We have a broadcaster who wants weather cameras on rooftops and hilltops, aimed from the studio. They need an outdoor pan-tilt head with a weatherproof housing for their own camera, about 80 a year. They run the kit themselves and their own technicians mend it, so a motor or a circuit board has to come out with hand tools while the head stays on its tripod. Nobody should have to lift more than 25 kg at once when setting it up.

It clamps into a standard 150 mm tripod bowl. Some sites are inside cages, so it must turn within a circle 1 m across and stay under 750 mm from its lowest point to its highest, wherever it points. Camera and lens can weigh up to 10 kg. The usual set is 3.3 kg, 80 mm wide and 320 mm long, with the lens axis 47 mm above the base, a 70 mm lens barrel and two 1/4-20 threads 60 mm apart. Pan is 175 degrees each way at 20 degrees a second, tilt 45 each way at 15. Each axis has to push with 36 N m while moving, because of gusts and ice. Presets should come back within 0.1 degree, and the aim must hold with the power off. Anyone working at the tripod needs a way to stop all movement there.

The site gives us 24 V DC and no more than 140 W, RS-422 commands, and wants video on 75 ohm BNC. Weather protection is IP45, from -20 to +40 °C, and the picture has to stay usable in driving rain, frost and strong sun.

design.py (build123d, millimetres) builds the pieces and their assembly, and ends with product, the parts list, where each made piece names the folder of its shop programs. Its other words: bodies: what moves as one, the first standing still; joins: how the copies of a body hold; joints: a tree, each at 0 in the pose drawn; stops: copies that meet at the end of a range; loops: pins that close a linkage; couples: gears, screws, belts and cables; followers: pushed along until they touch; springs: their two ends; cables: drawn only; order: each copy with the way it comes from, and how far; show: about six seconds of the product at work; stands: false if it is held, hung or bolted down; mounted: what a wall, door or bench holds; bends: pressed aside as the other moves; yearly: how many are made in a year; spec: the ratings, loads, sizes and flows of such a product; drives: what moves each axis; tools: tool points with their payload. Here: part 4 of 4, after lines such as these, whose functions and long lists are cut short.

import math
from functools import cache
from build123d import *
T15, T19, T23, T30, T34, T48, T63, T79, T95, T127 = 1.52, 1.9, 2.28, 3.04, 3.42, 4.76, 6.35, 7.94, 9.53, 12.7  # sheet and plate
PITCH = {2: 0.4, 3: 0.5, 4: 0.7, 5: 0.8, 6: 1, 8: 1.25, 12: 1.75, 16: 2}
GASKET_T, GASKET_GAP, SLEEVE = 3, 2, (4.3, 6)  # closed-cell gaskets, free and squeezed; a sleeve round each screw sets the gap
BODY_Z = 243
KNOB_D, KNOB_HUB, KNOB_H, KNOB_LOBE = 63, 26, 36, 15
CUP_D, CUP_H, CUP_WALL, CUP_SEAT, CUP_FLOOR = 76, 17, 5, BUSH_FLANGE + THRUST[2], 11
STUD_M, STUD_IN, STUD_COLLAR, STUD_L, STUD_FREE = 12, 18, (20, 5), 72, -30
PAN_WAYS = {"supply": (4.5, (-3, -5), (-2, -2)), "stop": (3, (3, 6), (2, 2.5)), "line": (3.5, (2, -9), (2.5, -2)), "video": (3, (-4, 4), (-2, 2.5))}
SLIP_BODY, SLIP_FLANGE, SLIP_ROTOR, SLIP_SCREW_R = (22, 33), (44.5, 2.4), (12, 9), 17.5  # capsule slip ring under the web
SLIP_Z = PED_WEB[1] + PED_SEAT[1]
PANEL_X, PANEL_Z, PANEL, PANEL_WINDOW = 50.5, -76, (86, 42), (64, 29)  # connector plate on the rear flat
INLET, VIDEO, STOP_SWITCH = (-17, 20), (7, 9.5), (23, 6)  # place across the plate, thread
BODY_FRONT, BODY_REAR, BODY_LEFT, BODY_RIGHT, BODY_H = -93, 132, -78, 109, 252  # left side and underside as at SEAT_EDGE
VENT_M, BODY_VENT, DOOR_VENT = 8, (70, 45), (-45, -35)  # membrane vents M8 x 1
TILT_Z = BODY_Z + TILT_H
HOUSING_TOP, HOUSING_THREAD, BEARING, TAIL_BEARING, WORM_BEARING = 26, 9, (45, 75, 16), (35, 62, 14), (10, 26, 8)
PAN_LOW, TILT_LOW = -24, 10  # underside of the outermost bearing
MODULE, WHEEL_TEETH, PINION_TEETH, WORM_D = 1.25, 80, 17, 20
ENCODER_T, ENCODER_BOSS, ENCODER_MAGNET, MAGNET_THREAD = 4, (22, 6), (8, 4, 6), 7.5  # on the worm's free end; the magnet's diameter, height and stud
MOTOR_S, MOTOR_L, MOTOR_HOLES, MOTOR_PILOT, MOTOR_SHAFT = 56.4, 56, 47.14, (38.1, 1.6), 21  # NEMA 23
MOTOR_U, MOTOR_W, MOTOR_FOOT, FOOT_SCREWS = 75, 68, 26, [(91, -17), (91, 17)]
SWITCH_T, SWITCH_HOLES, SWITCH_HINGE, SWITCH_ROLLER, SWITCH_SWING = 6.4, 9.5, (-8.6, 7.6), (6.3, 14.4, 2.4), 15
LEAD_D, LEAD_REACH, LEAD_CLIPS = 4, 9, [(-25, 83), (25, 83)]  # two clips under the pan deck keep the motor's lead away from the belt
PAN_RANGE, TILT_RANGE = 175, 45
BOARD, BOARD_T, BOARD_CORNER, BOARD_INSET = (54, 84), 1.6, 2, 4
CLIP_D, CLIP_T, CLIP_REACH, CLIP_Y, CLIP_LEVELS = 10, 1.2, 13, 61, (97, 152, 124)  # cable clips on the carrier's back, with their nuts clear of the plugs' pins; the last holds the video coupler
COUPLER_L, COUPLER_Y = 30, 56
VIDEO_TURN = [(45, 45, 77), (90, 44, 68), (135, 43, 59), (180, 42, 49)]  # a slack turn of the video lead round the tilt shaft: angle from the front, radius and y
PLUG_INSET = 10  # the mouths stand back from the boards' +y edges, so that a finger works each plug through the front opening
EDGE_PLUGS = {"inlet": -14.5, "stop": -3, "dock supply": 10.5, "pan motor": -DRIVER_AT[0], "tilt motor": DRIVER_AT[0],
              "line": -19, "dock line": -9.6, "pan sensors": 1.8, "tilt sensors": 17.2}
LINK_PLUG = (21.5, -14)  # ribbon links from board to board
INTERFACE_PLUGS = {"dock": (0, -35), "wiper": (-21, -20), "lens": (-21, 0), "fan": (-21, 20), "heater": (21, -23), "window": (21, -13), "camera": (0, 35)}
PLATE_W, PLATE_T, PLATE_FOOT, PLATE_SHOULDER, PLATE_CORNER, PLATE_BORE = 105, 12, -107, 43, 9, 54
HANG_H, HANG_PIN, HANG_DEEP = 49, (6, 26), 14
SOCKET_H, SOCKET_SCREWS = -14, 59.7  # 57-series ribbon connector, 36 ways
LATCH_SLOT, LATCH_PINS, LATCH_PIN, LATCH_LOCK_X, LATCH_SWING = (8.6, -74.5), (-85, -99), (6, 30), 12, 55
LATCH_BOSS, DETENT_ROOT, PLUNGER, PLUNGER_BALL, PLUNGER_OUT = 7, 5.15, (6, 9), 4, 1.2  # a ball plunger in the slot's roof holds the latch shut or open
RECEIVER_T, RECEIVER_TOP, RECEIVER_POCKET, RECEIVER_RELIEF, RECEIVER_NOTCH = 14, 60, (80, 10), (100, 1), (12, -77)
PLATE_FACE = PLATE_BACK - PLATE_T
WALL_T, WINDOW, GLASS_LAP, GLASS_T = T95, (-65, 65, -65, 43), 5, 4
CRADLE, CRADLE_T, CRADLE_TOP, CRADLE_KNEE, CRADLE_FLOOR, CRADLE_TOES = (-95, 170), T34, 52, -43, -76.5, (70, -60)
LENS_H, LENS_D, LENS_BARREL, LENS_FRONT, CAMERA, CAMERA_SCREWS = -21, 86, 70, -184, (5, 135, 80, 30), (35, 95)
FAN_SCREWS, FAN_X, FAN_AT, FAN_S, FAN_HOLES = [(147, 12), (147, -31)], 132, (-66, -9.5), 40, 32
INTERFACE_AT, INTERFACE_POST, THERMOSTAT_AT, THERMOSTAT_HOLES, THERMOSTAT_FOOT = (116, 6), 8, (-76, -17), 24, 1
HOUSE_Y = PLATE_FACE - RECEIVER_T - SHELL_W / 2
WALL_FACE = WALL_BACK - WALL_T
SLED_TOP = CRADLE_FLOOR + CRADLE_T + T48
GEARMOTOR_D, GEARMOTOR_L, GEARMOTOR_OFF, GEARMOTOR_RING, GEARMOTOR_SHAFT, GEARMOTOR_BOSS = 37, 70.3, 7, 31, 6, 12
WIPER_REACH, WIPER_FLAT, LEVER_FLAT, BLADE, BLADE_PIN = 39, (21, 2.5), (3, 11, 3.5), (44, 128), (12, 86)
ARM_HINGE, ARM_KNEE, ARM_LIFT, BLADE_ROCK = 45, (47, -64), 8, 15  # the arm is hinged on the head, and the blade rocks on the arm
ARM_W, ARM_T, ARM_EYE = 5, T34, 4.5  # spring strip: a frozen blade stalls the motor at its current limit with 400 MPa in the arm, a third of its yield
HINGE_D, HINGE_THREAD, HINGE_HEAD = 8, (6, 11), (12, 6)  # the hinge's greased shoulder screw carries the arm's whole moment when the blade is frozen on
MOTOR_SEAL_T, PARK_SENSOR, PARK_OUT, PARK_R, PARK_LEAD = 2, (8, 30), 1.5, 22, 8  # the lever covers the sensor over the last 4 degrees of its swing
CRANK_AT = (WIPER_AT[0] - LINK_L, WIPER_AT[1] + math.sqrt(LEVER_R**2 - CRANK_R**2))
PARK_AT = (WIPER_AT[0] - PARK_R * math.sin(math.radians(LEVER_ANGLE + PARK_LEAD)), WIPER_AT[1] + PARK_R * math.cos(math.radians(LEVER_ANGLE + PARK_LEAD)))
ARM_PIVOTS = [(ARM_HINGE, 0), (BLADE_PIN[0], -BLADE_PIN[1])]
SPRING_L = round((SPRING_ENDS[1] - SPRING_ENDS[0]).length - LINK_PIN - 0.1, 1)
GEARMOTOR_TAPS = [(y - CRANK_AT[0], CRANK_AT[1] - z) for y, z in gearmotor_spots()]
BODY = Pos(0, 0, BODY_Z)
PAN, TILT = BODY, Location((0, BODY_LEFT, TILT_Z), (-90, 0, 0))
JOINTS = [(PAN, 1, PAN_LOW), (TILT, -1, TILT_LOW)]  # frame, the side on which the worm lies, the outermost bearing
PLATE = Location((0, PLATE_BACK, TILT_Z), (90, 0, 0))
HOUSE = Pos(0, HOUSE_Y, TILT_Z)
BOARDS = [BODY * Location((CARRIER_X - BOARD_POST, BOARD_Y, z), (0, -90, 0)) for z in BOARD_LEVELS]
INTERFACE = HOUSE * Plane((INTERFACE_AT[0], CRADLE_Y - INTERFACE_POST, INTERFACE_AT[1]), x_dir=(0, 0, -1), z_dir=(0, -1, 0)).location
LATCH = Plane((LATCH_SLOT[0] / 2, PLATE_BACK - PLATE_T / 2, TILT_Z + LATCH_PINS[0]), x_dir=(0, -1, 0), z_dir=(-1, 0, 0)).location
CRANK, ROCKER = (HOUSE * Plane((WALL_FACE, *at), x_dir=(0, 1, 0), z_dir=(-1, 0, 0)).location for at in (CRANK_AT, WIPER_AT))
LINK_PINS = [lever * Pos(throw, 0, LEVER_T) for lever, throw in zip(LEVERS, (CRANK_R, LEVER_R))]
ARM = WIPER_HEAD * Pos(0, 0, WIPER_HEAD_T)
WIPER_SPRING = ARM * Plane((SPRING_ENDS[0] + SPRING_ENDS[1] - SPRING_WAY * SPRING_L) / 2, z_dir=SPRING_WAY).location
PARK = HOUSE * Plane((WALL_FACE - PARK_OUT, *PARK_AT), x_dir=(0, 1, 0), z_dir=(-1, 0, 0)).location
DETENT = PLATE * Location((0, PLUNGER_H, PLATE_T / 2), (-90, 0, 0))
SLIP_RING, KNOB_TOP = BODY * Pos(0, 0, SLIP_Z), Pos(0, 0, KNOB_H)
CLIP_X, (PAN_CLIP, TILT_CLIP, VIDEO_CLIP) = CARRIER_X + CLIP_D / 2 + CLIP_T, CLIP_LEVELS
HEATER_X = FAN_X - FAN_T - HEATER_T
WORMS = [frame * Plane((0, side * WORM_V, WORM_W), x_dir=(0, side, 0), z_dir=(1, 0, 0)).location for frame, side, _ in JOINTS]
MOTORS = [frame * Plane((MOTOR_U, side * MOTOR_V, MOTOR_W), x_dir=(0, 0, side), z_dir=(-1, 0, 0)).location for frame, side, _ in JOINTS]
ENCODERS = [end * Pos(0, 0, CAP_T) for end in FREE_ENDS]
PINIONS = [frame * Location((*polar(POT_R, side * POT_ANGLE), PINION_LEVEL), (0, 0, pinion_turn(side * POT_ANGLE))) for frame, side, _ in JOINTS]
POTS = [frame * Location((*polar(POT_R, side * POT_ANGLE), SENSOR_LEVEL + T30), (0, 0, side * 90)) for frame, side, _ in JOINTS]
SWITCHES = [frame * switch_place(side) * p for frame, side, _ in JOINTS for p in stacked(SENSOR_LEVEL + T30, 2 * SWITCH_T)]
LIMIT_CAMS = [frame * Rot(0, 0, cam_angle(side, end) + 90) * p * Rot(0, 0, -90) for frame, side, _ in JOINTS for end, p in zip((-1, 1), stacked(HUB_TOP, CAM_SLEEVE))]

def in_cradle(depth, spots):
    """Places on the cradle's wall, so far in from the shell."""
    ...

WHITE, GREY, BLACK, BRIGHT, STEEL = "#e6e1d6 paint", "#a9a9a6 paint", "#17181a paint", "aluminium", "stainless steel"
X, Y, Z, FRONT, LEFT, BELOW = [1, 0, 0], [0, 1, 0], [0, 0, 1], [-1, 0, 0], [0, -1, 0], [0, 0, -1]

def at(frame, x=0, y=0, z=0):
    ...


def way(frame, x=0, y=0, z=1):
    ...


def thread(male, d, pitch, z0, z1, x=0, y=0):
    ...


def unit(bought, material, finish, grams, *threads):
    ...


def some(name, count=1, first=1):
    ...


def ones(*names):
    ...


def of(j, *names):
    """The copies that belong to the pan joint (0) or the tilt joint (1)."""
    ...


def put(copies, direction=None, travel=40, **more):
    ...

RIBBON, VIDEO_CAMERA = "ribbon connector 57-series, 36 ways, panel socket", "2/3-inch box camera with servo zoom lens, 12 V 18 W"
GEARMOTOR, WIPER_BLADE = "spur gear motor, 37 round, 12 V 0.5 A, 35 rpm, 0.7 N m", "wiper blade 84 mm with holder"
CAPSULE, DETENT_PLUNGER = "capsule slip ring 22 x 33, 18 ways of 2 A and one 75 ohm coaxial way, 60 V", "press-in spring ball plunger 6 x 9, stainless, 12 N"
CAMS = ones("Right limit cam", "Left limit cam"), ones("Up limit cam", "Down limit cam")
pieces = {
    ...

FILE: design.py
    "Inlet nut": unit("panel nut M20 x 1", "brass", "nickel", 3, thread(False, INLET[1], 1, 0, 2.4)),
    "Video socket": unit("sealed BNC panel socket, 75 ohm", "brass", "nickel", 9, thread(True, VIDEO[1], 0.794, 0, -8)),
    "Video nut": unit("BNC panel nut 3/8-32", "brass", "nickel", 1.2, thread(False, VIDEO[1], 0.794, 0, 2.4)),
    "Stop switch": unit("sealed miniature toggle switch, 28 V 6 A", "brass", "nickel", 5, thread(True, STOP_SWITCH[1], 0.75, 0, 7)),
    "Stop switch nut": unit("panel nut M6 x 0.75", "brass", "nickel", 0.6, thread(False, STOP_SWITCH[1], 0.75, 0, 2.4)),
    "Cable clip": unit("nylon cable clip for a 10 mm bundle", "pa6", "black plastic", 1),
    "Lead clip": unit("nylon cable clip for a 4 mm lead", "pa6", "black plastic", 0.6),
    "Vent": unit("sealed membrane breather vent M8 x 1", "plastic", "grey plastic", 2, thread(True, VENT_M, 1, 0, -6)),
    "Dock socket": unit(RIBBON, "steel", "nickel", 10), "Socket insert": unit(RIBBON, "pbt", "#23307a plastic", 8),
    "Dock plug": unit("ribbon connector 57-series, 36 ways, panel plug", "pbt", "#23307a plastic", 16),
    "Dock dowel": unit("shouldered bullet-nose locating pin 10 x 11, ground shank 8 m6 x 12, stainless", "stainless steel", STEEL, 10),
    "Latch plunger": unit(DETENT_PLUNGER, "stainless steel", STEEL, 1.2), "Plunger ball": unit(DETENT_PLUNGER, "stainless steel", STEEL, 0.3),
    "Sled spacer": unit("press-in plain spacer 7 x 6, bore 5.5, stainless", "stainless steel", STEEL, 0.7),
    "Sled seal": unit("bonded sealing washer M5, stainless with nbr lip", "stainless steel", STEEL, 0.3),
    "Window": unit("toughened window glass 139 x 117 x 4, with a clear demisting film, 24 V 8 W", "glass", "clear", 160),
    "Edge trim": unit("rubber edge trim, U-channel for 1.5 mm sheet", "rubber", "black rubber", 14),
    "Camera": unit(VIDEO_CAMERA, "aluminium", "#55585c paint", 1400, *[thread(False, 6.35, 1.27, SLED_TOP, SLED_TOP + 10, x) for x in CAMERA_SCREWS]),
    "Lens": unit(VIDEO_CAMERA, "aluminium", "black paint", 1850), "Front element": unit(VIDEO_CAMERA, "glass", "#1c2a30 plastic", 20),
    "Camera screw": unit("button-head socket screw 1/4-20 x 1/2", "stainless steel", STEEL, 4, thread(True, 6.35, 1.27, 0, -12.7)),
    "Fan": unit("axial fan 40 x 40 x 10, 12 V 1 W, 11 m3/h", "pbt", "black plastic", 14),
    "Heater": unit("finned PTC air heater 40 x 40 x 15, 24 V 20 W, self-limiting", "aluminium", BRIGHT, 35),
    "Thermostat": unit("bimetal thermostat, closes at 5 C, opens at 15 C, with thermal cut-out", "bakelite", "black plastic", 5),
    "Wiper motor": unit(GEARMOTOR, "steel", "zinc steel", 175, *[thread(False, 3, 0.5, 0, -4, x, y) for x, y in GEARMOTOR_TAPS]),
    "Wiper motor shaft": unit(GEARMOTOR, "steel", "steel", 7),
    "Link screw": unit("shoulder screw 4 x 4, M3 x 7", "stainless steel", STEEL, 1.5, thread(True, 3, 0.5, 0, -7)),
    "Hinge screw": unit("shoulder screw 8 x 4, M6 x 11", "stainless steel", STEEL, 9, thread(True, HINGE_THREAD[0], 1, 0, -HINGE_THREAD[1])),
    "Arm screw": unit("shoulder screw 4 x 4, M3 x 4", "stainless steel", STEEL, 1.4, thread(True, 3, 0.5, 0, -4)),
    "Spring pin": unit("shoulder screw 4 x 8, M3", "stainless steel", STEEL, 1.8, thread(True, 3, 0.5, 0, -4)),
    "Park sensor": unit("sealed inductive proximity switch M8 x 1 x 30, flush, 4 mm range, NPN, 12 V 0.01 A", "stainless steel", STEEL, 8, thread(True, PARK_SENSOR[0], 1, -0.5, 4 - PARK_SENSOR[1])),
    "Wiper bush": unit("flanged solid bronze bush 8 x 12 x 12, flange 16 x 2", "bronze", "bronze", 6),
    "Wiper blade": unit(WIPER_BLADE, "aluminium", BLACK, 8, thread(False, 3, 0.5, 0, -5, BLADE_PIN[0], -BLADE_PIN[1])),
    "Wiper rubber": unit(WIPER_BLADE, "rubber", "black rubber", 1),
}

ON_SHAFT = ("Wheel shim", "Inner spacer", "Key", "Worm wheel", "Cam sleeve", "Cam screw", "Lock nut")
ON_DECK = ("Shaft seal", "Collar", "Collar screw", "Drive deck", "Deck screw", "Worm bracket", "Bracket screw", "Worm bearing outer", "Worm cap", "Cap screw", "Belt", "Motor bracket",
           "Stop block", "Block screw", "Foot screw", "Motor", "Nut bar", "Motor screw", "Sensor post", "Sensor plate", "Post screw", "Potentiometer", "Potentiometer nut",
           "Limit switch", "Switch screw", "Seat shim", "Deck dowel", "Bracket pivot", "Mesh eccentric", "Worm encoder", "Encoder screw")
AXES = ("pan", "tilt")

bodies = {
    "base": ones("Bowl", "Pedestal", "Pan shaft"),
    "knob": ones("Clamp knob", "Knob bush", "Clamp bearing", "Cup circlip"),
    "cup": ones("Clamp cup"),
    "head": [*ones("Casing", "Handle", "Front gasket", "Front cover", "Rear gasket", "Rear cover", "Vent", "Board carrier", "Supply board", "Driver board", "Control board",
                   "Pan housing", "Outer spacer", "Tilt housing", "Tilt bearing outer", "Tail bearing outer", "Tail support", "Slip ring rotor", "Video coupler"),
             *some("Handle screw", 2), *some("Front cover screw", 8), *some("Rear cover screw", 10), *some("Carrier nut", 7), *some("Carrier screw", 4), *some("Board post", 12),
             *some("Cable clip", 3), *some("Clip screw", 3), *some("Lead clip", 2), *some("Lead clip screw", 2), *some("Gap pad", 2), *some("Cover sleeve", 8), *some("Gasket sleeve", 10, 5),
             *some("Board screw", 12), *some("Pan bearing outer", 2), *some("Tail screw", 4), *of(0, *ON_DECK), *of(1, *ON_DECK)],
    "housing": [*ones("Tilt shaft", "Tilt bearing inner", "Tail bearing inner", "Tilt plate", "Face seal", "Dock socket", "Socket insert", "Latch washer", "Receiver", "Dock dowel",
                      "Dock plug", "Shell", "Tray", "Rear door", "Front wall", "Window seal", "Window", "Window frame", "Sun shield", "Edge trim", "Visor", "Cradle", "Interface board",
                      "Heater", "Thermostat", "Camera sled", "Camera", "Lens", "Front element", "Lens support", "Fan bracket", "Fan", "Wiper motor", "Wiper bush", "Tilt dog", "Loom grommet",
                      "Latch plunger", "Nose cover", "Crank seal", "Park sensor"),
                *of(1, *ON_SHAFT), *CAMS[1], "Vent-2", *some("Board screw", 4, 13), *some("Gasket sleeve", 18, 15),
                *[copy for name, count in {"Plate screw": 6, "Hanger pin": 2, "Socket screw": 2, "Latch pin": 2, "Latch screw": 2, "Plug screw": 2, "Receiver screw": 4, "Lock screw": 2,
                                           "End frame": 2, "End gasket": 2, "Door screw": 10, "Wall screw": 8, "Frame screw": 4, "Shield post": 8, "Shield screw": 10, "Visor insert": 4,
                                           "Nose cover screw": 2, "Cradle nut": 4, "Interface post": 4, "Thermostat screw": 2, "Sled screw": 4, "Sled seal": 4, "Sled spacer": 4,
                                           "Camera screw": 2, "Support screw": 2, "Fan bracket screw": 2,
                                           "Fan bracket nut": 2, "Fan nut": 2, "Fan screw": 2, "Wiper motor screw": 3}.items() for copy in some(name, count)]],
    "latch": ones("Latch"),
    "detent": ones("Plunger ball"),
    "wiper crank": ones("Wiper motor shaft", "Wiper crank", "Lever screw", "Link screw"),
    "wiper link": ones("Wiper link"),
    "wiper": [*ones("Wiper shaft", "Wiper seal", "Wiper lever", "Wiper head", "Hinge screw", "Spring pin", "Wiper spring"), *some("Wiper head screw", 2), "Lever screw-2", "Link screw-2"],
    "wiper arm": ["Wiper arm-1", "Spring pin-2"],
    "wiper blade": ones("Wiper blade", "Wiper rubber", "Arm screw"),
}
joints = [
    {"name": "pan", "type": "hinge", "on": "base", "moves": "head", "at": at(PAN), "axis": Z, "range": [-PAN_RANGE, PAN_RANGE]},
    {"name": "tilt", "type": "hinge", "on": "head", "moves": "housing", "at": at(TILT, z=TILT_LOW), "axis": Y, "range": [-TILT_RANGE, TILT_RANGE]},
    # The knob screws up until its cup meets the tripod's bowl, which is not drawn; the range ends two turns up
    {"name": "clamp", "type": "screw", "on": "base", "moves": "knob", "at": [0, 0, KNOB_H], "axis": Z, "pitch": PITCH[STUD_M], "range": [-4680, 720], "comes_out": True},
    {"name": "cup", "type": "hinge", "on": "knob", "moves": "cup", "at": at(KNOB_TOP, z=CUP_SEAT + 2), "axis": Z},
    {"name": "latch", "type": "hinge", "on": "housing", "moves": "latch", "at": at(LATCH, z=T79 / 2), "axis": X, "range": [0, LATCH_SWING], "holds_by": ones("Plunger ball", "Latch")},
    {"name": "detent", "type": "slide", "on": "housing", "moves": "detent", "at": at(DETENT, z=PLUNGER_BALL / 2 - PLUNGER_OUT), "axis": Z, "range": [0, PLUNGER_OUT]},
    {"name": "wiper crank", "type": "hinge", "on": "housing", "moves": "wiper crank", "at": at(CRANK), "axis": X},
    {"name": "wiper link", "type": "hinge", "on": "wiper crank", "moves": "wiper link", "at": at(LINK_PINS[0], z=2), "axis": X},
    {"name": "wiper", "type": "hinge", "on": "housing", "moves": "wiper", "at": at(ROCKER), "axis": X},
    {"name": "wiper arm", "type": "hinge", "on": "wiper", "moves": "wiper arm", "at": at(ARM, *ARM_PIVOTS[0], ARM_T / 2), "axis": way(ARM), "range": [0, ARM_LIFT]},
    {"name": "wiper blade", "type": "hinge", "on": "wiper arm", "moves": "wiper blade", "at": at(ARM, *ARM_PIVOTS[1], ARM_T / 2), "axis": way(ARM), "after": {"wiper arm": ARM_LIFT},
     "range": [-BLADE_ROCK - ARM_LIFT, BLADE_ROCK - ARM_LIFT]},
]
SEALED_SCREWS = [("Bowl screw", 4, "Adapter plate-1"), ("Panel screw", 4, "Pedestal-1"), ("Pedestal screw", 6, "Pan shaft-1"), ("Carrier screw", 4, "Casing-1"),
                 ("Front cover screw", 8, "Casing-1"), ("Tail screw", 4, "Casing-1"), ("Plate screw", 6, "Tilt shaft-1"), ("Receiver screw", 4, "Receiver-1"),
                 ("Fan bracket screw", 2, "Shell-1"), ("Wall screw", 8, "End frame-1"), ("Door screw", 10, "End frame-2"), ("Frame screw", 4, "Front wall-1"),
                 ("Wiper motor screw", 3, "Front wall-1"), ("Park sensor", 1, "Front wall-1")]
joins = [
    ["Bowl stud-1", "Bowl-1", "glue"], ["Knob bush-1", "Clamp knob-1", "glue"],  # screwed in with high-strength threadlocker
    # Screws hold these flanges; the glue is liquid sealant, which parts again
    *[[*ones(a, b), "glue"] for a, b in (("Pedestal", "Adapter plate"), ("Pan shaft", "Pedestal"), ("Pan housing", "Casing"), ("Tilt housing", "Casing"), ("Handle", "Casing"),
                                         ("Tilt shaft", "Tilt plate"), ("Receiver", "Shell"), ("Cradle", "Shell"), ("Fan bracket", "Shell"), ("Wiper motor", "Front wall"),
                                         ("Tail support", "Casing"), ("Slip ring", "Pedestal"))],
    # Screws that pass an outer wall are sealed at thread and head; the glue is their threadlocker
    *[[copy, host, "glue"] for name, count, host in SEALED_SCREWS for copy in some(name, count)],
    *[[*pair, "glue"] for screw, nut, count in (("Shield screw", "Shield post", 8), ("Fan bracket screw", "Fan bracket nut", 2), ("Receiver screw", "Cradle nut", 4),
                                                ("Carrier screw", "Carrier nut", 4)) for pair in zip(some(screw, count), some(nut, count))],
    *[[*of(j, "Mesh eccentric", "Drive deck"), "glue"] for j in (0, 1)],  # wicking threadlocker, once the mesh is set
    ["Dock dowel-1", "Receiver-1", "press"], ["Wiper bush-1", "Front wall-1", "press"], ["Edge trim-1", "Sun shield-1", "glue"],
    ["Loom grommet-1", "Tilt shaft-1", "glue"], ["Latch plunger-1", "Tilt plate-1", "press"], ["Crank seal-1", "Front wall-1", "press"], ["Video coupler-1", "Cable clip-3", "clamp"],
    *[[pad, "Board carrier-1", "glue"] for pad in some("Gap pad", 2)],  # they are self-adhesive
    ["Face seal-1", "Tilt plate-1", "glue"],  # with silicone adhesive, so that it stays on the head when the housing is off
    ["Shell-1", "Tray-1", "weld"], *[[frame, skin, "weld"] for frame in some("End frame", 2) for skin in ones("Shell", "Tray")],  # TIG, watertight all along; the bead fills the gap at each knee
    ["Tail bearing inner-1", "Tilt shaft-1", "press"], ["Shaft seal-1", "Pan housing-1", "press"], ["Shaft seal-2", "Tilt housing-1", "press"],
    # Nuts and posts clinch themselves into the sheet, and the knurled inserts are set hot
    *[[copy, host, "press"] for name, count, host in (("Carrier nut", 7, "Board carrier-1"), ("Board post", 12, "Board carrier-1"), ("Hanger pin", 2, "Tilt plate-1"), ("Shield post", 8, "Shell-1"),
                                                       ("Visor insert", 4, "Visor-1"), ("Cradle nut", 4, "Cradle-1"), ("Sled spacer", 4, "Cradle-1"), ("Interface post", 4, "Cradle-1"),
                                                       ("Fan bracket nut", 2, "Fan bracket-1"), ("Fan nut", 2, "Fan bracket-1")) for copy in some(name, count)],
]
couples, followers = [], [{"joint": "detent", "between": ones("Plunger ball", "Latch"), "toward": -1}]
for j, axis in enumerate(AXES):
    worm_screw, motor_screw = of(j, "Pulley screw")
    bodies[f"{axis} worm"] = [*of(j, "Worm", "Worm shim", "Worm bearing inner", "Worm pulley", "Encoder magnet"), worm_screw]
    bodies[f"{axis} motor"] = [*of(j, "Motor shaft", "Motor pulley"), motor_screw]
    bodies[f"{axis} sensor"] = of(j, "Potentiometer shaft", "Sensor pinion", "Pinion screw")
    joints += [{"name": f"{axis} {part}", "type": "hinge", "on": "head", "moves": f"{axis} {part}", "at": at(place), "axis": direction}
               for part, place, direction in (("worm", WORMS[j], X), ("motor", MOTORS[j], X), ("sensor", POTS[j], way(POTS[j])))]
    joins += [[ring, *of(j, "Worm"), "press"] for ring in of(j, "Worm bearing inner")]
    joins += [[pin, f"{axis.title()} housing-1", "press"] for pin in of(j, "Deck dowel")] + [[*of(j, "Bracket pivot", "Worm bracket"), "press"]]
    couples += [
        {"follows": f"{axis} worm", "drive": axis, "ratio": -WHEEL_TEETH, "between": of(j, "Worm", "Worm wheel")},
        {"follows": f"{axis} motor", "drive": f"{axis} worm", "between": of(j, "Motor pulley", "Worm pulley"), "belt": of(j, "Belt")[0]},
        {"follows": f"{axis} sensor", "drive": axis, "ratio": JOINTS[j][1] * WHEEL_TEETH / PINION_TEETH, "between": of(j, "Sensor pinion", "Worm wheel")},
    ]
    for k, (lever_copy, cam_copy) in enumerate(zip(of(j, "Switch lever"), CAMS[j])):
        name, place = f"{axis} limit {k + 1}", SWITCHES[2 * j + k]
        bodies[name] = [lever_copy]
        joints.append({"name": name, "type": "hinge", "on": "head", "moves": name, "at": at(place, *SWITCH_HINGE, SWITCH_T / 2), "axis": way(place, z=-1), "range": [0, SWITCH_SWING]})
        followers.append({"joint": name, "between": [lever_copy, cam_copy], "toward": -1})

def joint_module(j):
    """One joint with its drive and sensors, built on the bench."""
    frame, side, _ = JOINTS[j]
    name, inward, outward, worm_side = AXES[j], way(frame), way(frame, z=-1), way(frame, 0, side, 0)
    rings = list(zip(of(j, "Worm bearing inner"), of(j, "Worm bearing outer")))
    shims, caps, (worm_screw, motor_screw) = of(j, "Worm shim"), of(j, "Worm cap"), of(j, "Pulley screw")
    switches = list(zip(of(j, "Limit switch"), of(j, "Switch lever")))
    if j:
        bearings = [put(ones("Tilt bearing inner", "Tilt bearing outer"), inward)]
    else:
        bearings = [put(ones("Pan bearing inner", "Pan bearing outer"), inward, 70), put(ones("Outer spacer", "Bearing sleeve"), inward, 50), put(["Pan bearing inner-2", "Pan bearing outer-2"], inward)]
    return [
        {"group": f"{name} worm gear", "steps": [
            put(of(j, "Worm bracket")), put(of(j, "Worm"), X, 90), put(shims[0], FRONT), put(shims[1], X), put(list(rings[0]), FRONT), put(list(rings[1]), X),
            put(caps[0], X), put(of(j, "Cap screw"), X), put(of(j, "Encoder magnet"), FRONT), put(caps[1], FRONT), put(of(j, "Worm encoder"), FRONT), put(of(j, "Encoder screw"), FRONT),
            put(of(j, "Worm pulley"), X), put(worm_screw, way(WORMS[j], 1, 0, 0), 25)]},
        {"group": f"{name} motor", "steps": [put(of(j, "Motor", "Motor shaft")), put(of(j, "Motor pulley"), FRONT), put(motor_screw, way(MOTORS[j], 1, 0, 0), 12)]},
        {"group": f"{name} sensors", "steps": [
            put(of(j, "Sensor plate")), put(of(j, "Potentiometer", "Potentiometer shaft"), inward), put(of(j, "Potentiometer nut"), outward), put(of(j, "Sensor pinion"), outward),
            put(of(j, "Pinion screw"), way(PINIONS[j], 1, 0, 0), 20), put(list(switches[0]), inward), put(list(switches[1]), inward), put(of(j, "Switch screw"), inward)]},
        {"group": f"{name} joint", "steps": [
            put(f"{name.title()} housing-1"), put(of(j, "Deck dowel"), inward), put(of(j, "Seat shim"), inward, 70), *bearings,
            put(of(j, "Shaft seal"), outward), put(f"{name.title()} shaft-1", outward, 170), put(of(j, "Drive deck"), inward, 130), put(of(j, "Deck screw"), inward),
            *[put(some("Lead clip", 2), outward), put(some("Lead clip screw", 2), outward)] * (not j),
            put(of(j, "Stop block"), inward), put(of(j, "Block screw"), inward), put(of(j, "Sensor post"), inward),
            put(of(j, "Wheel shim"), inward, 130), put(of(j, "Inner spacer"), inward, 130), put(of(j, "Key"), FRONT, 12),
            *[put(copy, inward, 130) for copy in [f"{name.title()} dog-1", *of(j, "Worm wheel", "Cam sleeve"), *CAMS[j], *of(j, "Lock nut")]],
            *[put(copy, way(cam, -1, 0, 0), 10) for copy, cam in zip(of(j, "Cam screw"), LIMIT_CAMS[2 * j :])],
            *[put("Loom grommet-1", FRONT), put(ones("Tail bearing inner", "Tail bearing outer"), inward)] * j,
            # Worm and wheel are run in, and their teeth are coated with a tacky synthetic worm-gear grease, which the sealed casing keeps clean.
            put(f"@{name} worm gear", worm_side, 50), put(of(j, "Bracket pivot", "Mesh eccentric"), inward), put(of(j, "Bracket screw"), inward),
            put(of(j, "Motor bracket"), inward, 60), put(of(j, "Foot screw"), inward),
            put(f"@{name} motor", X, 60), put(of(j, "Belt"), in_place="wound"),  # the endless belt is looped over both pulleys while the motor is loose
            put(of(j, "Nut bar"), inward, 70), put(of(j, "Motor screw"), X, 70), put(f"@{name} sensors", FRONT, 50), put(of(j, "Post screw"), inward)]},
    ]


order = [
    *joint_module(0), *joint_module(1),
    {"group": "board stack", "steps": [
        put("Board carrier-1"), put(some("Carrier nut", 4), X), put(some("Carrier nut", 3, 5), FRONT), put(some("Board post", 12), X),
        put(some("Cable clip", 3), X), put("Video coupler-1", Y), put(some("Clip screw", 3), X), put(some("Gap pad", 2), FRONT),
        put(ones("Supply board", "Driver board", "Control board"), FRONT), put(some("Board screw", 12), FRONT)]},
    {"group": "connectors", "steps": [
        put("Connector plate-1"), put(ones("Inlet socket", "Video socket"), X), put(ones("Inlet nut", "Video nut"), FRONT), put("Stop switch-1", FRONT), put("Stop switch nut-1", X)]},
    {"group": "tripod mount", "steps": [
        put("Adapter plate-1"), put("Bowl-1", BELOW), put(some("Bowl screw", 4), BELOW, 50), put("Bowl stud-1", BELOW)]},
    {"group": "clamp", "steps": [put("Knob bush-1"), put("Clamp bearing-1", Z), put("Clamp cup-1", Z), put("Cup circlip-1", Z), put("Clamp knob-1", BELOW)]},
    {"group": "camera", "steps": [
        put("Camera sled-1"), put("Lens support-1", Z), put(some("Support screw", 2), BELOW), put(ones("Camera", "Lens", "Front element"), Z, 60), put(some("Camera screw", 2), BELOW)]},
    {"group": "cradle", "steps": [
        put("Cradle-1"), put(some("Cradle nut", 4), LEFT), put(some("Sled spacer", 4), Z), put(some("Interface post", 4), Y), put("Interface board-1", LEFT),
        put(some("Board screw", 4, 13), LEFT), put("Thermostat-1", LEFT), put(some("Thermostat screw", 2), LEFT)]},
    {"group": "fan", "steps": [put("Fan bracket-1"), put(some("Fan bracket nut", 2), Y), put(some("Fan nut", 2), X), put("Fan-1", FRONT), put("Heater-1", FRONT), put(some("Fan screw", 2), FRONT)]},
    {"group": "receiver", "steps": [put("Receiver-1"), put("Dock dowel-1", Y), put("Dock plug-1", Y), put(some("Plug screw", 2), Y)]},
    {"group": "wiper spindle", "steps": [put("Wiper shaft-1"), put("Wiper seal-1", FRONT, 60)]},
    {"group": "front", "steps": [
        put("Front wall-1"), put("Wiper bush-1", FRONT), put("Crank seal-1", FRONT), put("Park sensor-1", X),
        put(ones("Wiper motor", "Wiper motor shaft"), X), put(some("Wiper motor screw", 3), FRONT), put("@wiper spindle", X, 70), put(ones("Wiper crank", "Wiper lever"), FRONT, 60),
        put("Lever screw-1", Y, 12), put("Lever screw-2", way(ARM), 12), put("Wiper link-1", FRONT), put(some("Link screw", 2), FRONT),
        put("Wiper head-1", way(ARM)), put(some("Wiper head screw", 2), way(ARM, z=-1))]},
    {"group": "wiper arm", "steps": [put("Wiper arm-1"), put(ones("Wiper blade", "Wiper rubber"), way(ARM, z=-1)), put(["Arm screw-1", "Spring pin-2"], way(ARM))]},
    {"group": "visor", "steps": [put("Visor-1"), put(some("Visor insert", 4), Z)]},
    {"group": "shield", "steps": [put("Sun shield-1"), put("Edge trim-1", FRONT, 110)]},
    {"group": "camera housing", "steps": [
        put("Shell-1"), put("Tray-1", BELOW), put("End frame-1", FRONT), put("End frame-2", X),
        put(some("Shield post", 4), BELOW, 20), put(some("Shield post", 2, 5), Y, 20), put(some("Shield post", 2, 7), LEFT, 20),
        put("@cradle", path=[[0, -15.5, 34], [310, 0, 0]]), put("@receiver", Y), put(some("Receiver screw", 4), Y),
        put("@fan", path=[[26, 0, 0], [0, 20, 0], [70, 0, 0]]), put(some("Fan bracket screw", 2), LEFT),
        put("@camera", path=[[0, 0, 14], [400, 0, 0]]), put(some("Sled seal", 4), BELOW), put(some("Sled screw", 4), BELOW),
        put("End gasket-1", FRONT), put(some("Gasket sleeve", 8, 15), FRONT), put("@front", FRONT, 80), put(some("Wall screw", 8), FRONT),
        put("Window seal-1", FRONT), put("Window-1", FRONT), put("Window frame-1", FRONT), put(some("Frame screw", 4), FRONT),
        put("@wiper arm", FRONT, 60), put(ones("Hinge screw", "Spring pin"), way(ARM)), put("Wiper spring-1", way(ARM)),
        put("End gasket-2", X), put(some("Gasket sleeve", 10, 23), X), put("Rear door-1", X), put(some("Door screw", 10), X), put("Vent-2", X), put("@visor", FRONT, 80), put("@shield", Z, 170),
        put(some("Shield screw", 4) + some("Shield screw", 2, 9), Z), put(some("Shield screw", 2, 5), LEFT), put(some("Shield screw", 2, 7), Y),
        put("Nose cover-1", Z), put(some("Nose cover screw", 2), Z)]},
    put("Casing-1"), put("@board stack", X, 240), put(some("Carrier screw", 4), FRONT), put("Handle-1", Z), put(some("Handle screw", 2), BELOW, 25),
    put("@pan joint", path=[[0, 0, 62], [230, 0, 0]]), put("Collar-1", BELOW, 60), put(of(0, "Collar screw"), BELOW),
    put("@tilt joint", path=[[0, 14, 0], [0, 12, 3], [0, 0, 13], [230, 0, 0]]), put("Collar-2", LEFT), put(of(1, "Collar screw"), LEFT),
    put("Tail support-1", Y, 80), put(some("Tail screw", 4), Y),
    put("Pedestal-1", BELOW, 60), put(some("Pedestal screw", 6), BELOW, 70), put(ones("Slip ring", "Slip ring rotor"), BELOW, 70), put(some("Slip ring screw", 3), BELOW, 70),
    put("Connector gasket-1", X), put(some("Gasket sleeve", 4), X), put("@connectors", X), put(some("Panel screw", 4), X),
    put("Front gasket-1", FRONT), put(some("Cover sleeve", 8), FRONT), put("Front cover-1", FRONT), put(some("Front cover screw", 8), FRONT),
    put("Rear gasket-1", X), put(some("Gasket sleeve", 10, 5), X), put("Rear cover-1", X), put(some("Rear cover screw", 10), X), put("Vent-1", X),
    put("@tripod mount", BELOW), put(some("Base bolt", 2), path=[[0, 0, 30], [-60, 0, 0]]), put(some("Base bolt", 2, 3), path=[[0, 0, 30], [90, 0, 0]]), put("@clamp", BELOW, 50),
    put("Tilt plate-1", LEFT), put(some("Plate screw", 6), LEFT), put("Hanger pin-1", FRONT), put("Hanger pin-2", X), put("Face seal-1", LEFT),
    put(ones("Latch plunger", "Plunger ball"), BELOW),
    put(ones("Dock socket", "Socket insert"), LEFT), put(some("Socket screw", 2), LEFT),
    put("@camera housing", turn={"at": at(PLATE, 0, HANG_H, PLATE_T / 2), "axis": FRONT, "angle": 12}, path=[[0, 3.6, 17], [0, -80, 30]]),
    put(some("Lock screw", 2), LEFT), put("Latch-1", path=[[0, -4.5, 0], [0, 0, -40]], aside={"Plunger ball-1": [0, 0, PLUNGER_OUT]}),
    put("Latch washer-1", BELOW), put(some("Latch pin", 2), X, 80), put(some("Latch screw", 2), LEFT, 25),
]


def run(body, frame, *points):
    return [(body, (frame * Pos(*p)).position) for p in points]


def stations_of(d, corners):
    """Straight runs, bent at 3.6 diameters round each corner."""
    ways = [(b - a).normalized() for (_, a), (_, b) in zip(corners, corners[1:])]
    stations = [(*corners[0], ways[0])]
    for (body, p), a, b in zip(corners[1:], ways, ways[1:]):
        back = 3.6 * d * math.tan(math.radians(a.get_angle(b)) / 2)
        stations += [(body, p - a * back, a), (body, p + b * back, b)] if back > 0.01 else [(body, p, a)]
    return stations + [(*corners[-1], ways[-1])]


def cable(d, colour, stations):
    return {"d": d, "finish": f"{colour} rubber", "through": [[body, [round(v, 2) for v in p], [round(v, 3) for v in w]] for body, p, w in stations]}


def lead(d, colour, corners):
    return cable(d, colour, stations_of(d, corners))


def from_edge(board, plug, turn, *onward, shift=0):
    """Out of a plug on a board's edge, and round the carrier's side at y = turn."""
    (x, y, z), (back, level) = at(BOARDS[board], EDGE_PLUGS[plug] + shift, BOARD[1] / 2 - PLUG_INSET - 5, BOARD_T + 3), onward[0]
    return run("head", BODY, (x, y, z - BODY_Z), (x, turn, z - BODY_Z), (back, turn, level), *onward[1:])


def down_pan(name, top):
    """Down the pan shaft to the slip ring's rotor, which the four laced leads turn with the head."""
    _, upper, lower = PAN_WAYS[name]
    return run("head", BODY, (*upper, top), (*lower, SLIP_Z + SLIP_ROTOR[1]))


def to_panel(name, colour, y, level, loop):
    """From the slip ring's stator to the plug behind a socket, with a loop that lets the connector plate come out."""
    side, z = math.copysign(1, loop), PANEL_Z + level
    return lead(PAN_WAYS[name][0], colour, run("base", BODY, (0.4 - SLIP_BODY[0] / 2, 3 * side, z), (-30, 3 * side, z), (-30, loop, z), (0, loop, z),
                                                (26, y, z), (PANEL_X + GASKET_GAP + T23 - 15, y, z)))


def along_tilt(x, z, y):
    """Through the tilt shaft's opening and along its bore to the dock socket."""
    return run("housing", Pos(0, 0, TILT_Z), (-32, y, z + 0.5), (x, y, z), (x, -62, z), (1.5 * x, PLATE_FACE + 7, SOCKET_H + 2))


def tilt_video():
    """From the coupler once round the tilt shaft and into its opening; the turn opens and closes like a clock spring, by an eighth at full tilt."""
    d, start = PAN_WAYS["video"][0], COUPLER_Y + COUPLER_L / 2
    first = run("head", BODY, (CLIP_X, start, VIDEO_CLIP), (CLIP_X, 83, VIDEO_CLIP), (-50, 81, 143))
    turn = [("head", Vector(0, y, TILT_Z) + Vector(-r, 0, 0).rotate(Axis.Y, a), Vector(0, -1, 4).rotate(Axis.Y, a).normalized()) for a, r, y in VIDEO_TURN]
    last = run("housing", Pos(0, 0, TILT_Z), (0, 32, -34), (-41, 26, -34), (-41, 24, -5)) + along_tilt(-3, -5, 24)[1:]
    return cable(d, "black", stations_of(d, first) + turn + stations_of(d, last))


def board_link(lower):
    (x, y), top = LINK_PLUG, BOARD_T + 7
    return run("head", BOARDS[lower], (x, y, top), (x, y, top + 7)) + run("head", BOARDS[lower + 1], (-x, y, top + 7), (-x, y, top))


def from_interface(plug, side, *onward, shift=0):
    """Out of a plug on the interface board, as far as y = side in the housing."""
    x, y, z = (HOUSE.inverse() * INTERFACE * Pos(*INTERFACE_PLUGS[plug], BOARD_T + 7)).position
    return run("housing", HOUSE, (x + shift, y, z), (x + shift, side, z), *onward)


def to_heater(x, level):
    return run("housing", HOUSE, (HEATER_X + x, FAN_AT[0], level), (HEATER_X + x, FAN_AT[0], HEATER_TOP))


def to_encoder(j, start):
    """To the side of a worm encoder, straight down the joint's axis."""
    middle, inward = (ENCODERS[j] * Pos(0, 0, ENCODER_T + ENCODER_BOSS[1] / 2)).position, Vector(way(JOINTS[j][0]))
    return [("head", middle + inward * (ENCODER_BOSS[0] / 2 + k)) for k in (start, 0)]


def to_switch(k, start):
    """To a limit switch's terminals, straight down the joint's axis."""
    tip = (SWITCHES[k] * Pos(-8, -10.1, SWITCH_T / 2)).position
    return [("head", tip + Vector(way(JOINTS[k // 2][0])) * start), ("head", tip)]


PLUG_BACK = PLATE_FACE - RECEIVER_POCKET[1] - 10 - HOUSE_Y
LEAD_Y, LEAD_LEVEL = LEAD_CLIPS[0][1] + LEAD_REACH, HOUSING_TOP - CLIP_T - LEAD_D / 2
ON_THERMOSTAT, HEATER_TOP = in_cradle(CRADLE_T, [THERMOSTAT_AT])[0], FAN_AT[1] + FAN_S / 2

# Rails. 24 V DC, 6 A at most, comes from the local controller to the inlet socket and over the slip ring (four ways a pole) to the supply board,
# where it passes a 6.3 A fuse, a surge clamp (42 V) and a MOSFET that blocks a reversed supply. All that hangs on it bears 50 V.
#   24 V motors, 2.5 A: through the stop switch (two ways each side) and a 3 A fuse to the driver board. The stop switch cuts both axes, and the worms hold them;
#     the drivers then report a fault, and the control board stays stopped until it is told to go on. Its plug has three ways, the middle one empty, and the inlet's two.
#   24 V heating, 1.2 A: through a 2 A fuse and the dock, for the fan heater (0.85 A, by the thermostat) and the window's film (0.35 A, by a MOSFET on the interface board).
#   12 V, 2.1 A: 3.5 A step-down converter and a 2.5 A fuse on the supply board, through the dock, for camera and lens (1.5 A), wiper motor (0.5 A) and fan (0.1 A).
#   5 V, 0.3 A: 0.5 A switching regulator on the supply board, over the ribbon links, for controller and sensors. The board loses 2.4 W in all.
# Pan and tilt motors (2 A a phase, run at 1.6 A): one DRV8461 (65 V, 3 A) each on the driver board, four cores each.
# Potentiometers, worm encoders and four limit switches (normally closed): inputs of the control board, which takes its commands from the inlet's RS-422 pairs.
# A potentiometer tells the worm's turn, 4.5 degrees of the axis, and the encoder the place within it, to 0.001 degrees.
# Wiper motor: a DRV8870 behind a 0.75 A fuse on the interface board. It limits the motor to 0.5 A, its rated 0.7 N m, and runs it until the lever stands at the park sensor,
# or for 3 s if the blade is stuck. That board hears the control board on the dock line, and sets zoom and focus.
# Video runs from camera to base unswitched. Each lead is drawn as one round cable, whatever its cores
cables = [
    lead(PAN_WAYS["supply"][0], "red", from_edge(0, "inlet", 88, (CLIP_X + 1.8, PAN_CLIP + 1.5), (CLIP_X + 1.8, 38, PAN_CLIP + 1.5)) + down_pan("supply", PAN_CLIP - 1)),
    lead(PAN_WAYS["stop"][0], "yellow", from_edge(0, "stop", 81, (CLIP_X, PAN_CLIP - 3), (CLIP_X, 40, PAN_CLIP - 3)) + down_pan("stop", PAN_CLIP - 6)),
    lead(PAN_WAYS["line"][0], "grey", from_edge(2, "line", 98, (CLIP_X - 2.4, PAN_CLIP + 1.5), (CLIP_X - 2.4, 30, PAN_CLIP + 1.5), (-35, 5, PAN_CLIP - 1)) + down_pan("line", PAN_CLIP - 3)),
    lead(PAN_WAYS["video"][0], "black", run("head", BODY, (CLIP_X, COUPLER_Y - COUPLER_L / 2, VIDEO_CLIP), (CLIP_X, 27, VIDEO_CLIP), (-42, 12, 108))
         + down_pan("video", PAN_CLIP + 2)),
    to_panel("supply", "red", INLET[0], -3, -36), to_panel("line", "grey", INLET[0], 3, -36), to_panel("video", "black", VIDEO[0], -2, 28), to_panel("stop", "yellow", STOP_SWITCH[0], 2, 38),
    lead(1.2, "grey", board_link(0)),
    lead(1.2, "grey", board_link(1)),
    lead(LEAD_D, "black", from_edge(1, "pan motor", 84, (-46, 112), (-46, LEAD_Y, LEAD_LEVEL), (95, LEAD_Y, LEAD_LEVEL), (115, 70, MOTOR_W))
         + run("head", MOTORS[0], (0, MOTOR_S / 2 + 5, 16 - MOTOR_L))),
    lead(LEAD_D, "black", from_edge(1, "tilt motor", 85, (-52, 138), (-48, 85, 204), (115, BODY_LEFT + MOTOR_W, 204)) + run("head", MOTORS[1], (0, MOTOR_S / 2 + 5, 16 - MOTOR_L))),
    lead(2, "green", from_edge(2, "pan sensors", 77, (-66.5, 183), (-67.5, 20, 183), (-67.5, 20, 79), shift=-3.3) + to_encoder(0, 18)),
    lead(2, "blue", from_edge(2, "pan sensors", 77, (-66.5, 186), (-67.5, 15, 186), (-67.5, 15, 92), shift=-1.1) + to_switch(0, 18)),
    lead(2, "blue", from_edge(2, "pan sensors", 77, (-66.5, 189), (-67.5, 10, 189), (-67.5, 9.5, 96), shift=1.1) + to_switch(1, 12)),
    lead(2, "white", from_edge(2, "pan sensors", 77, (-66.5, 192), (-67.5, 6, 192), (-67.5, 6, 100), shift=3.3) + run("head", POTS[0], (13.5, 0, 30), (13.5, 0, 16.4))),
    lead(2, "white", from_edge(2, "tilt sensors", 77, (-62, 195), (-62, 12, 195), shift=-3.3) + run("head", POTS[1], (13.5, 0, 28), (13.5, 0, 16.4))),
    lead(2, "blue", from_edge(2, "tilt sensors", 79.5, (-58, 198), (-56, 16, 198), shift=-1.1) + to_switch(2, 28)),
    lead(2, "blue", from_edge(2, "tilt sensors", 82, (-54, 201), (-50, 20, 201), shift=1.1) + to_switch(3, 26)),
    lead(2, "green", from_edge(2, "tilt sensors", 77, (-66.5, 206), (-66.5, 10, 206), shift=3.3) + to_encoder(1, 14)),
    lead(4, "red", from_edge(0, "dock supply", 93, (CLIP_X, TILT_CLIP - 2.2), (CLIP_X, 24, TILT_CLIP - 2.2)) + along_tilt(5, 0, 27)),
    lead(3, "grey", from_edge(2, "dock line", 89, (CLIP_X, TILT_CLIP + 2), (CLIP_X, 29, TILT_CLIP + 2)) + along_tilt(0, 4.5, 25)),
    tilt_video(),
    lead(5, "grey", from_interface("dock", 52, (10, 52, SOCKET_H), (10, PLUG_BACK, SOCKET_H))),
    lead(3, "black", run("housing", HOUSE, (-10, PLUG_BACK, SOCKET_H), (-10, 46, SOCKET_H), (20, 46, -28), (162, 46, -28), (162, 15, 10), (CAMERA[1] + 10, 15, 10))),
    lead(3.5, "grey", from_interface("camera", 56, (174, 42, 12), (174, -20, 10), (CAMERA[1] + 10, -20, 10))),
    lead(3, "grey", from_interface("lens", 52, (0, 12, 40), (LENS_FRONT + 160, 12, 38))),
    lead(3, "blue", from_interface("wiper", 60, (40, 50, CRANK_AT[1] - GEARMOTOR_OFF), (-80, CRANK_AT[0] + 11, CRANK_AT[1] - GEARMOTOR_OFF), shift=-2)
         + run("housing", CRANK, (11, GEARMOTOR_OFF, -WALL_T - GEARMOTOR_L))),
    lead(2.5, "green", from_interface("wiper", 62, (50, 58, 84), (-120, *PARK_AT), shift=2) + run("housing", PARK, (0, 0, -PARK_SENSOR[1]))),
    *[lead(1.4, colour, from_interface("fan", 60, (FAN_X - 5 + k, 40, 44), (FAN_X - 5 + k, FAN_AT[0] + 10, 44), (FAN_X - 5 + k, FAN_AT[0] + 10, HEATER_TOP), shift=k))
      for colour, k in (("red", -1.25), ("black", 1.25))],
    lead(2, "brown", from_interface("heater", 63, (70, 66, -32), (-36, 72, -32), shift=-1.2) + run("housing", ON_THERMOSTAT, (26, 0, 10.6), (13, 0, 10.6))),
    lead(2, "brown", run("housing", ON_THERMOSTAT, (-13, 0, 10.6), (-24, 0, 10.6)) + run("housing", HOUSE, (-100, 70, 56), (60, -50, 56)) + to_heater(4, 56)),
    lead(2, "brown", from_interface("heater", 65, (106, 66, 52), shift=1.2) + to_heater(11, 52)),
    *[lead(1.4, colour, from_interface("window", 58, (90 + k, 59, -42 - k), (-120, 60, -42 - k), (-170, WINDOW[1] - 5, z), (WALL_FACE + GLASS_T, WINDOW[1] - 5, z), shift=k))
      for colour, k, z in (("red", -1.25, WINDOW[3] - 6), ("black", 1.25, WINDOW[2] + 8))],
]

product = {
    "name": "Outdoor broadcast pan-tilt head with camera housing",
    "yearly": 80,
    "pieces": pieces,
    "bodies": bodies,
    "joins": joins,
    "joints": joints,
    "couples": couples,
    "followers": followers,
    "bends": [ones("Wiper rubber", "Window")],
    "springs": [{"copy": "Wiper spring-1", "from": ["wiper", at(WIPER_SPRING)], "to": ["wiper arm", at(WIPER_SPRING, z=SPRING_L)]}],
    "loops": [{"between": ["wiper link", "wiper"], "at": at(LINK_PINS[1], z=2), "axis": X}],
    "stops": [{"joint": "latch", "at": LATCH_SWING, "between": ["Latch-1", "Latch pin-2"]}, {"joint": "latch", "at": 0, "between": ones("Latch", "Receiver")}],
    # 0.4 N m at 800 rpm, through 3:1 at 95% and 80:1 at 40%; the worms hold with the power off.
    "drives": [{"joint": axis, "by": of(j, "Motor", "Motor shaft"), "rated": 36, "peak": 80, "speed": speed, "brake": False} for j, (axis, speed) in enumerate(zip(AXES, (20, 15)))]
    + [{"joint": "wiper crank", "by": ones("Wiper motor", "Wiper motor shaft"), "rated": 0.7, "peak": 1.4, "speed": 210}],
    "tools": [{"on": "Camera sled-1", "at": at(HOUSE, -25, 0, LENS_H), "payload_kg": 10}],
    "cables": cables,
    "order": order,
    "show": [
        {"move": {"pan": -60, "tilt": -20}, "seconds": 1.5}, {"move": {"pan": 120, "tilt": 25}, "seconds": 2.5},
        {"move": {"wiper crank": 720}, "seconds": 1.5, "steady": True}, {"move": {"pan": 0, "tilt": 0}, "seconds": 1.5},
    ],
    "stands": False,  # the bowl is clamped in a tripod
    "mounted": ["Bowl-1"],
    "spec": {"grams": 28000, "volts": 24, "watts": 140, "ip": 45, "hot": {"Heater-1": 80, "Camera-1": 45}, "loads": [{"joint": "pan", "newton_metres": 36}, {"joint": "tilt", "newton_metres": 36}]},
}
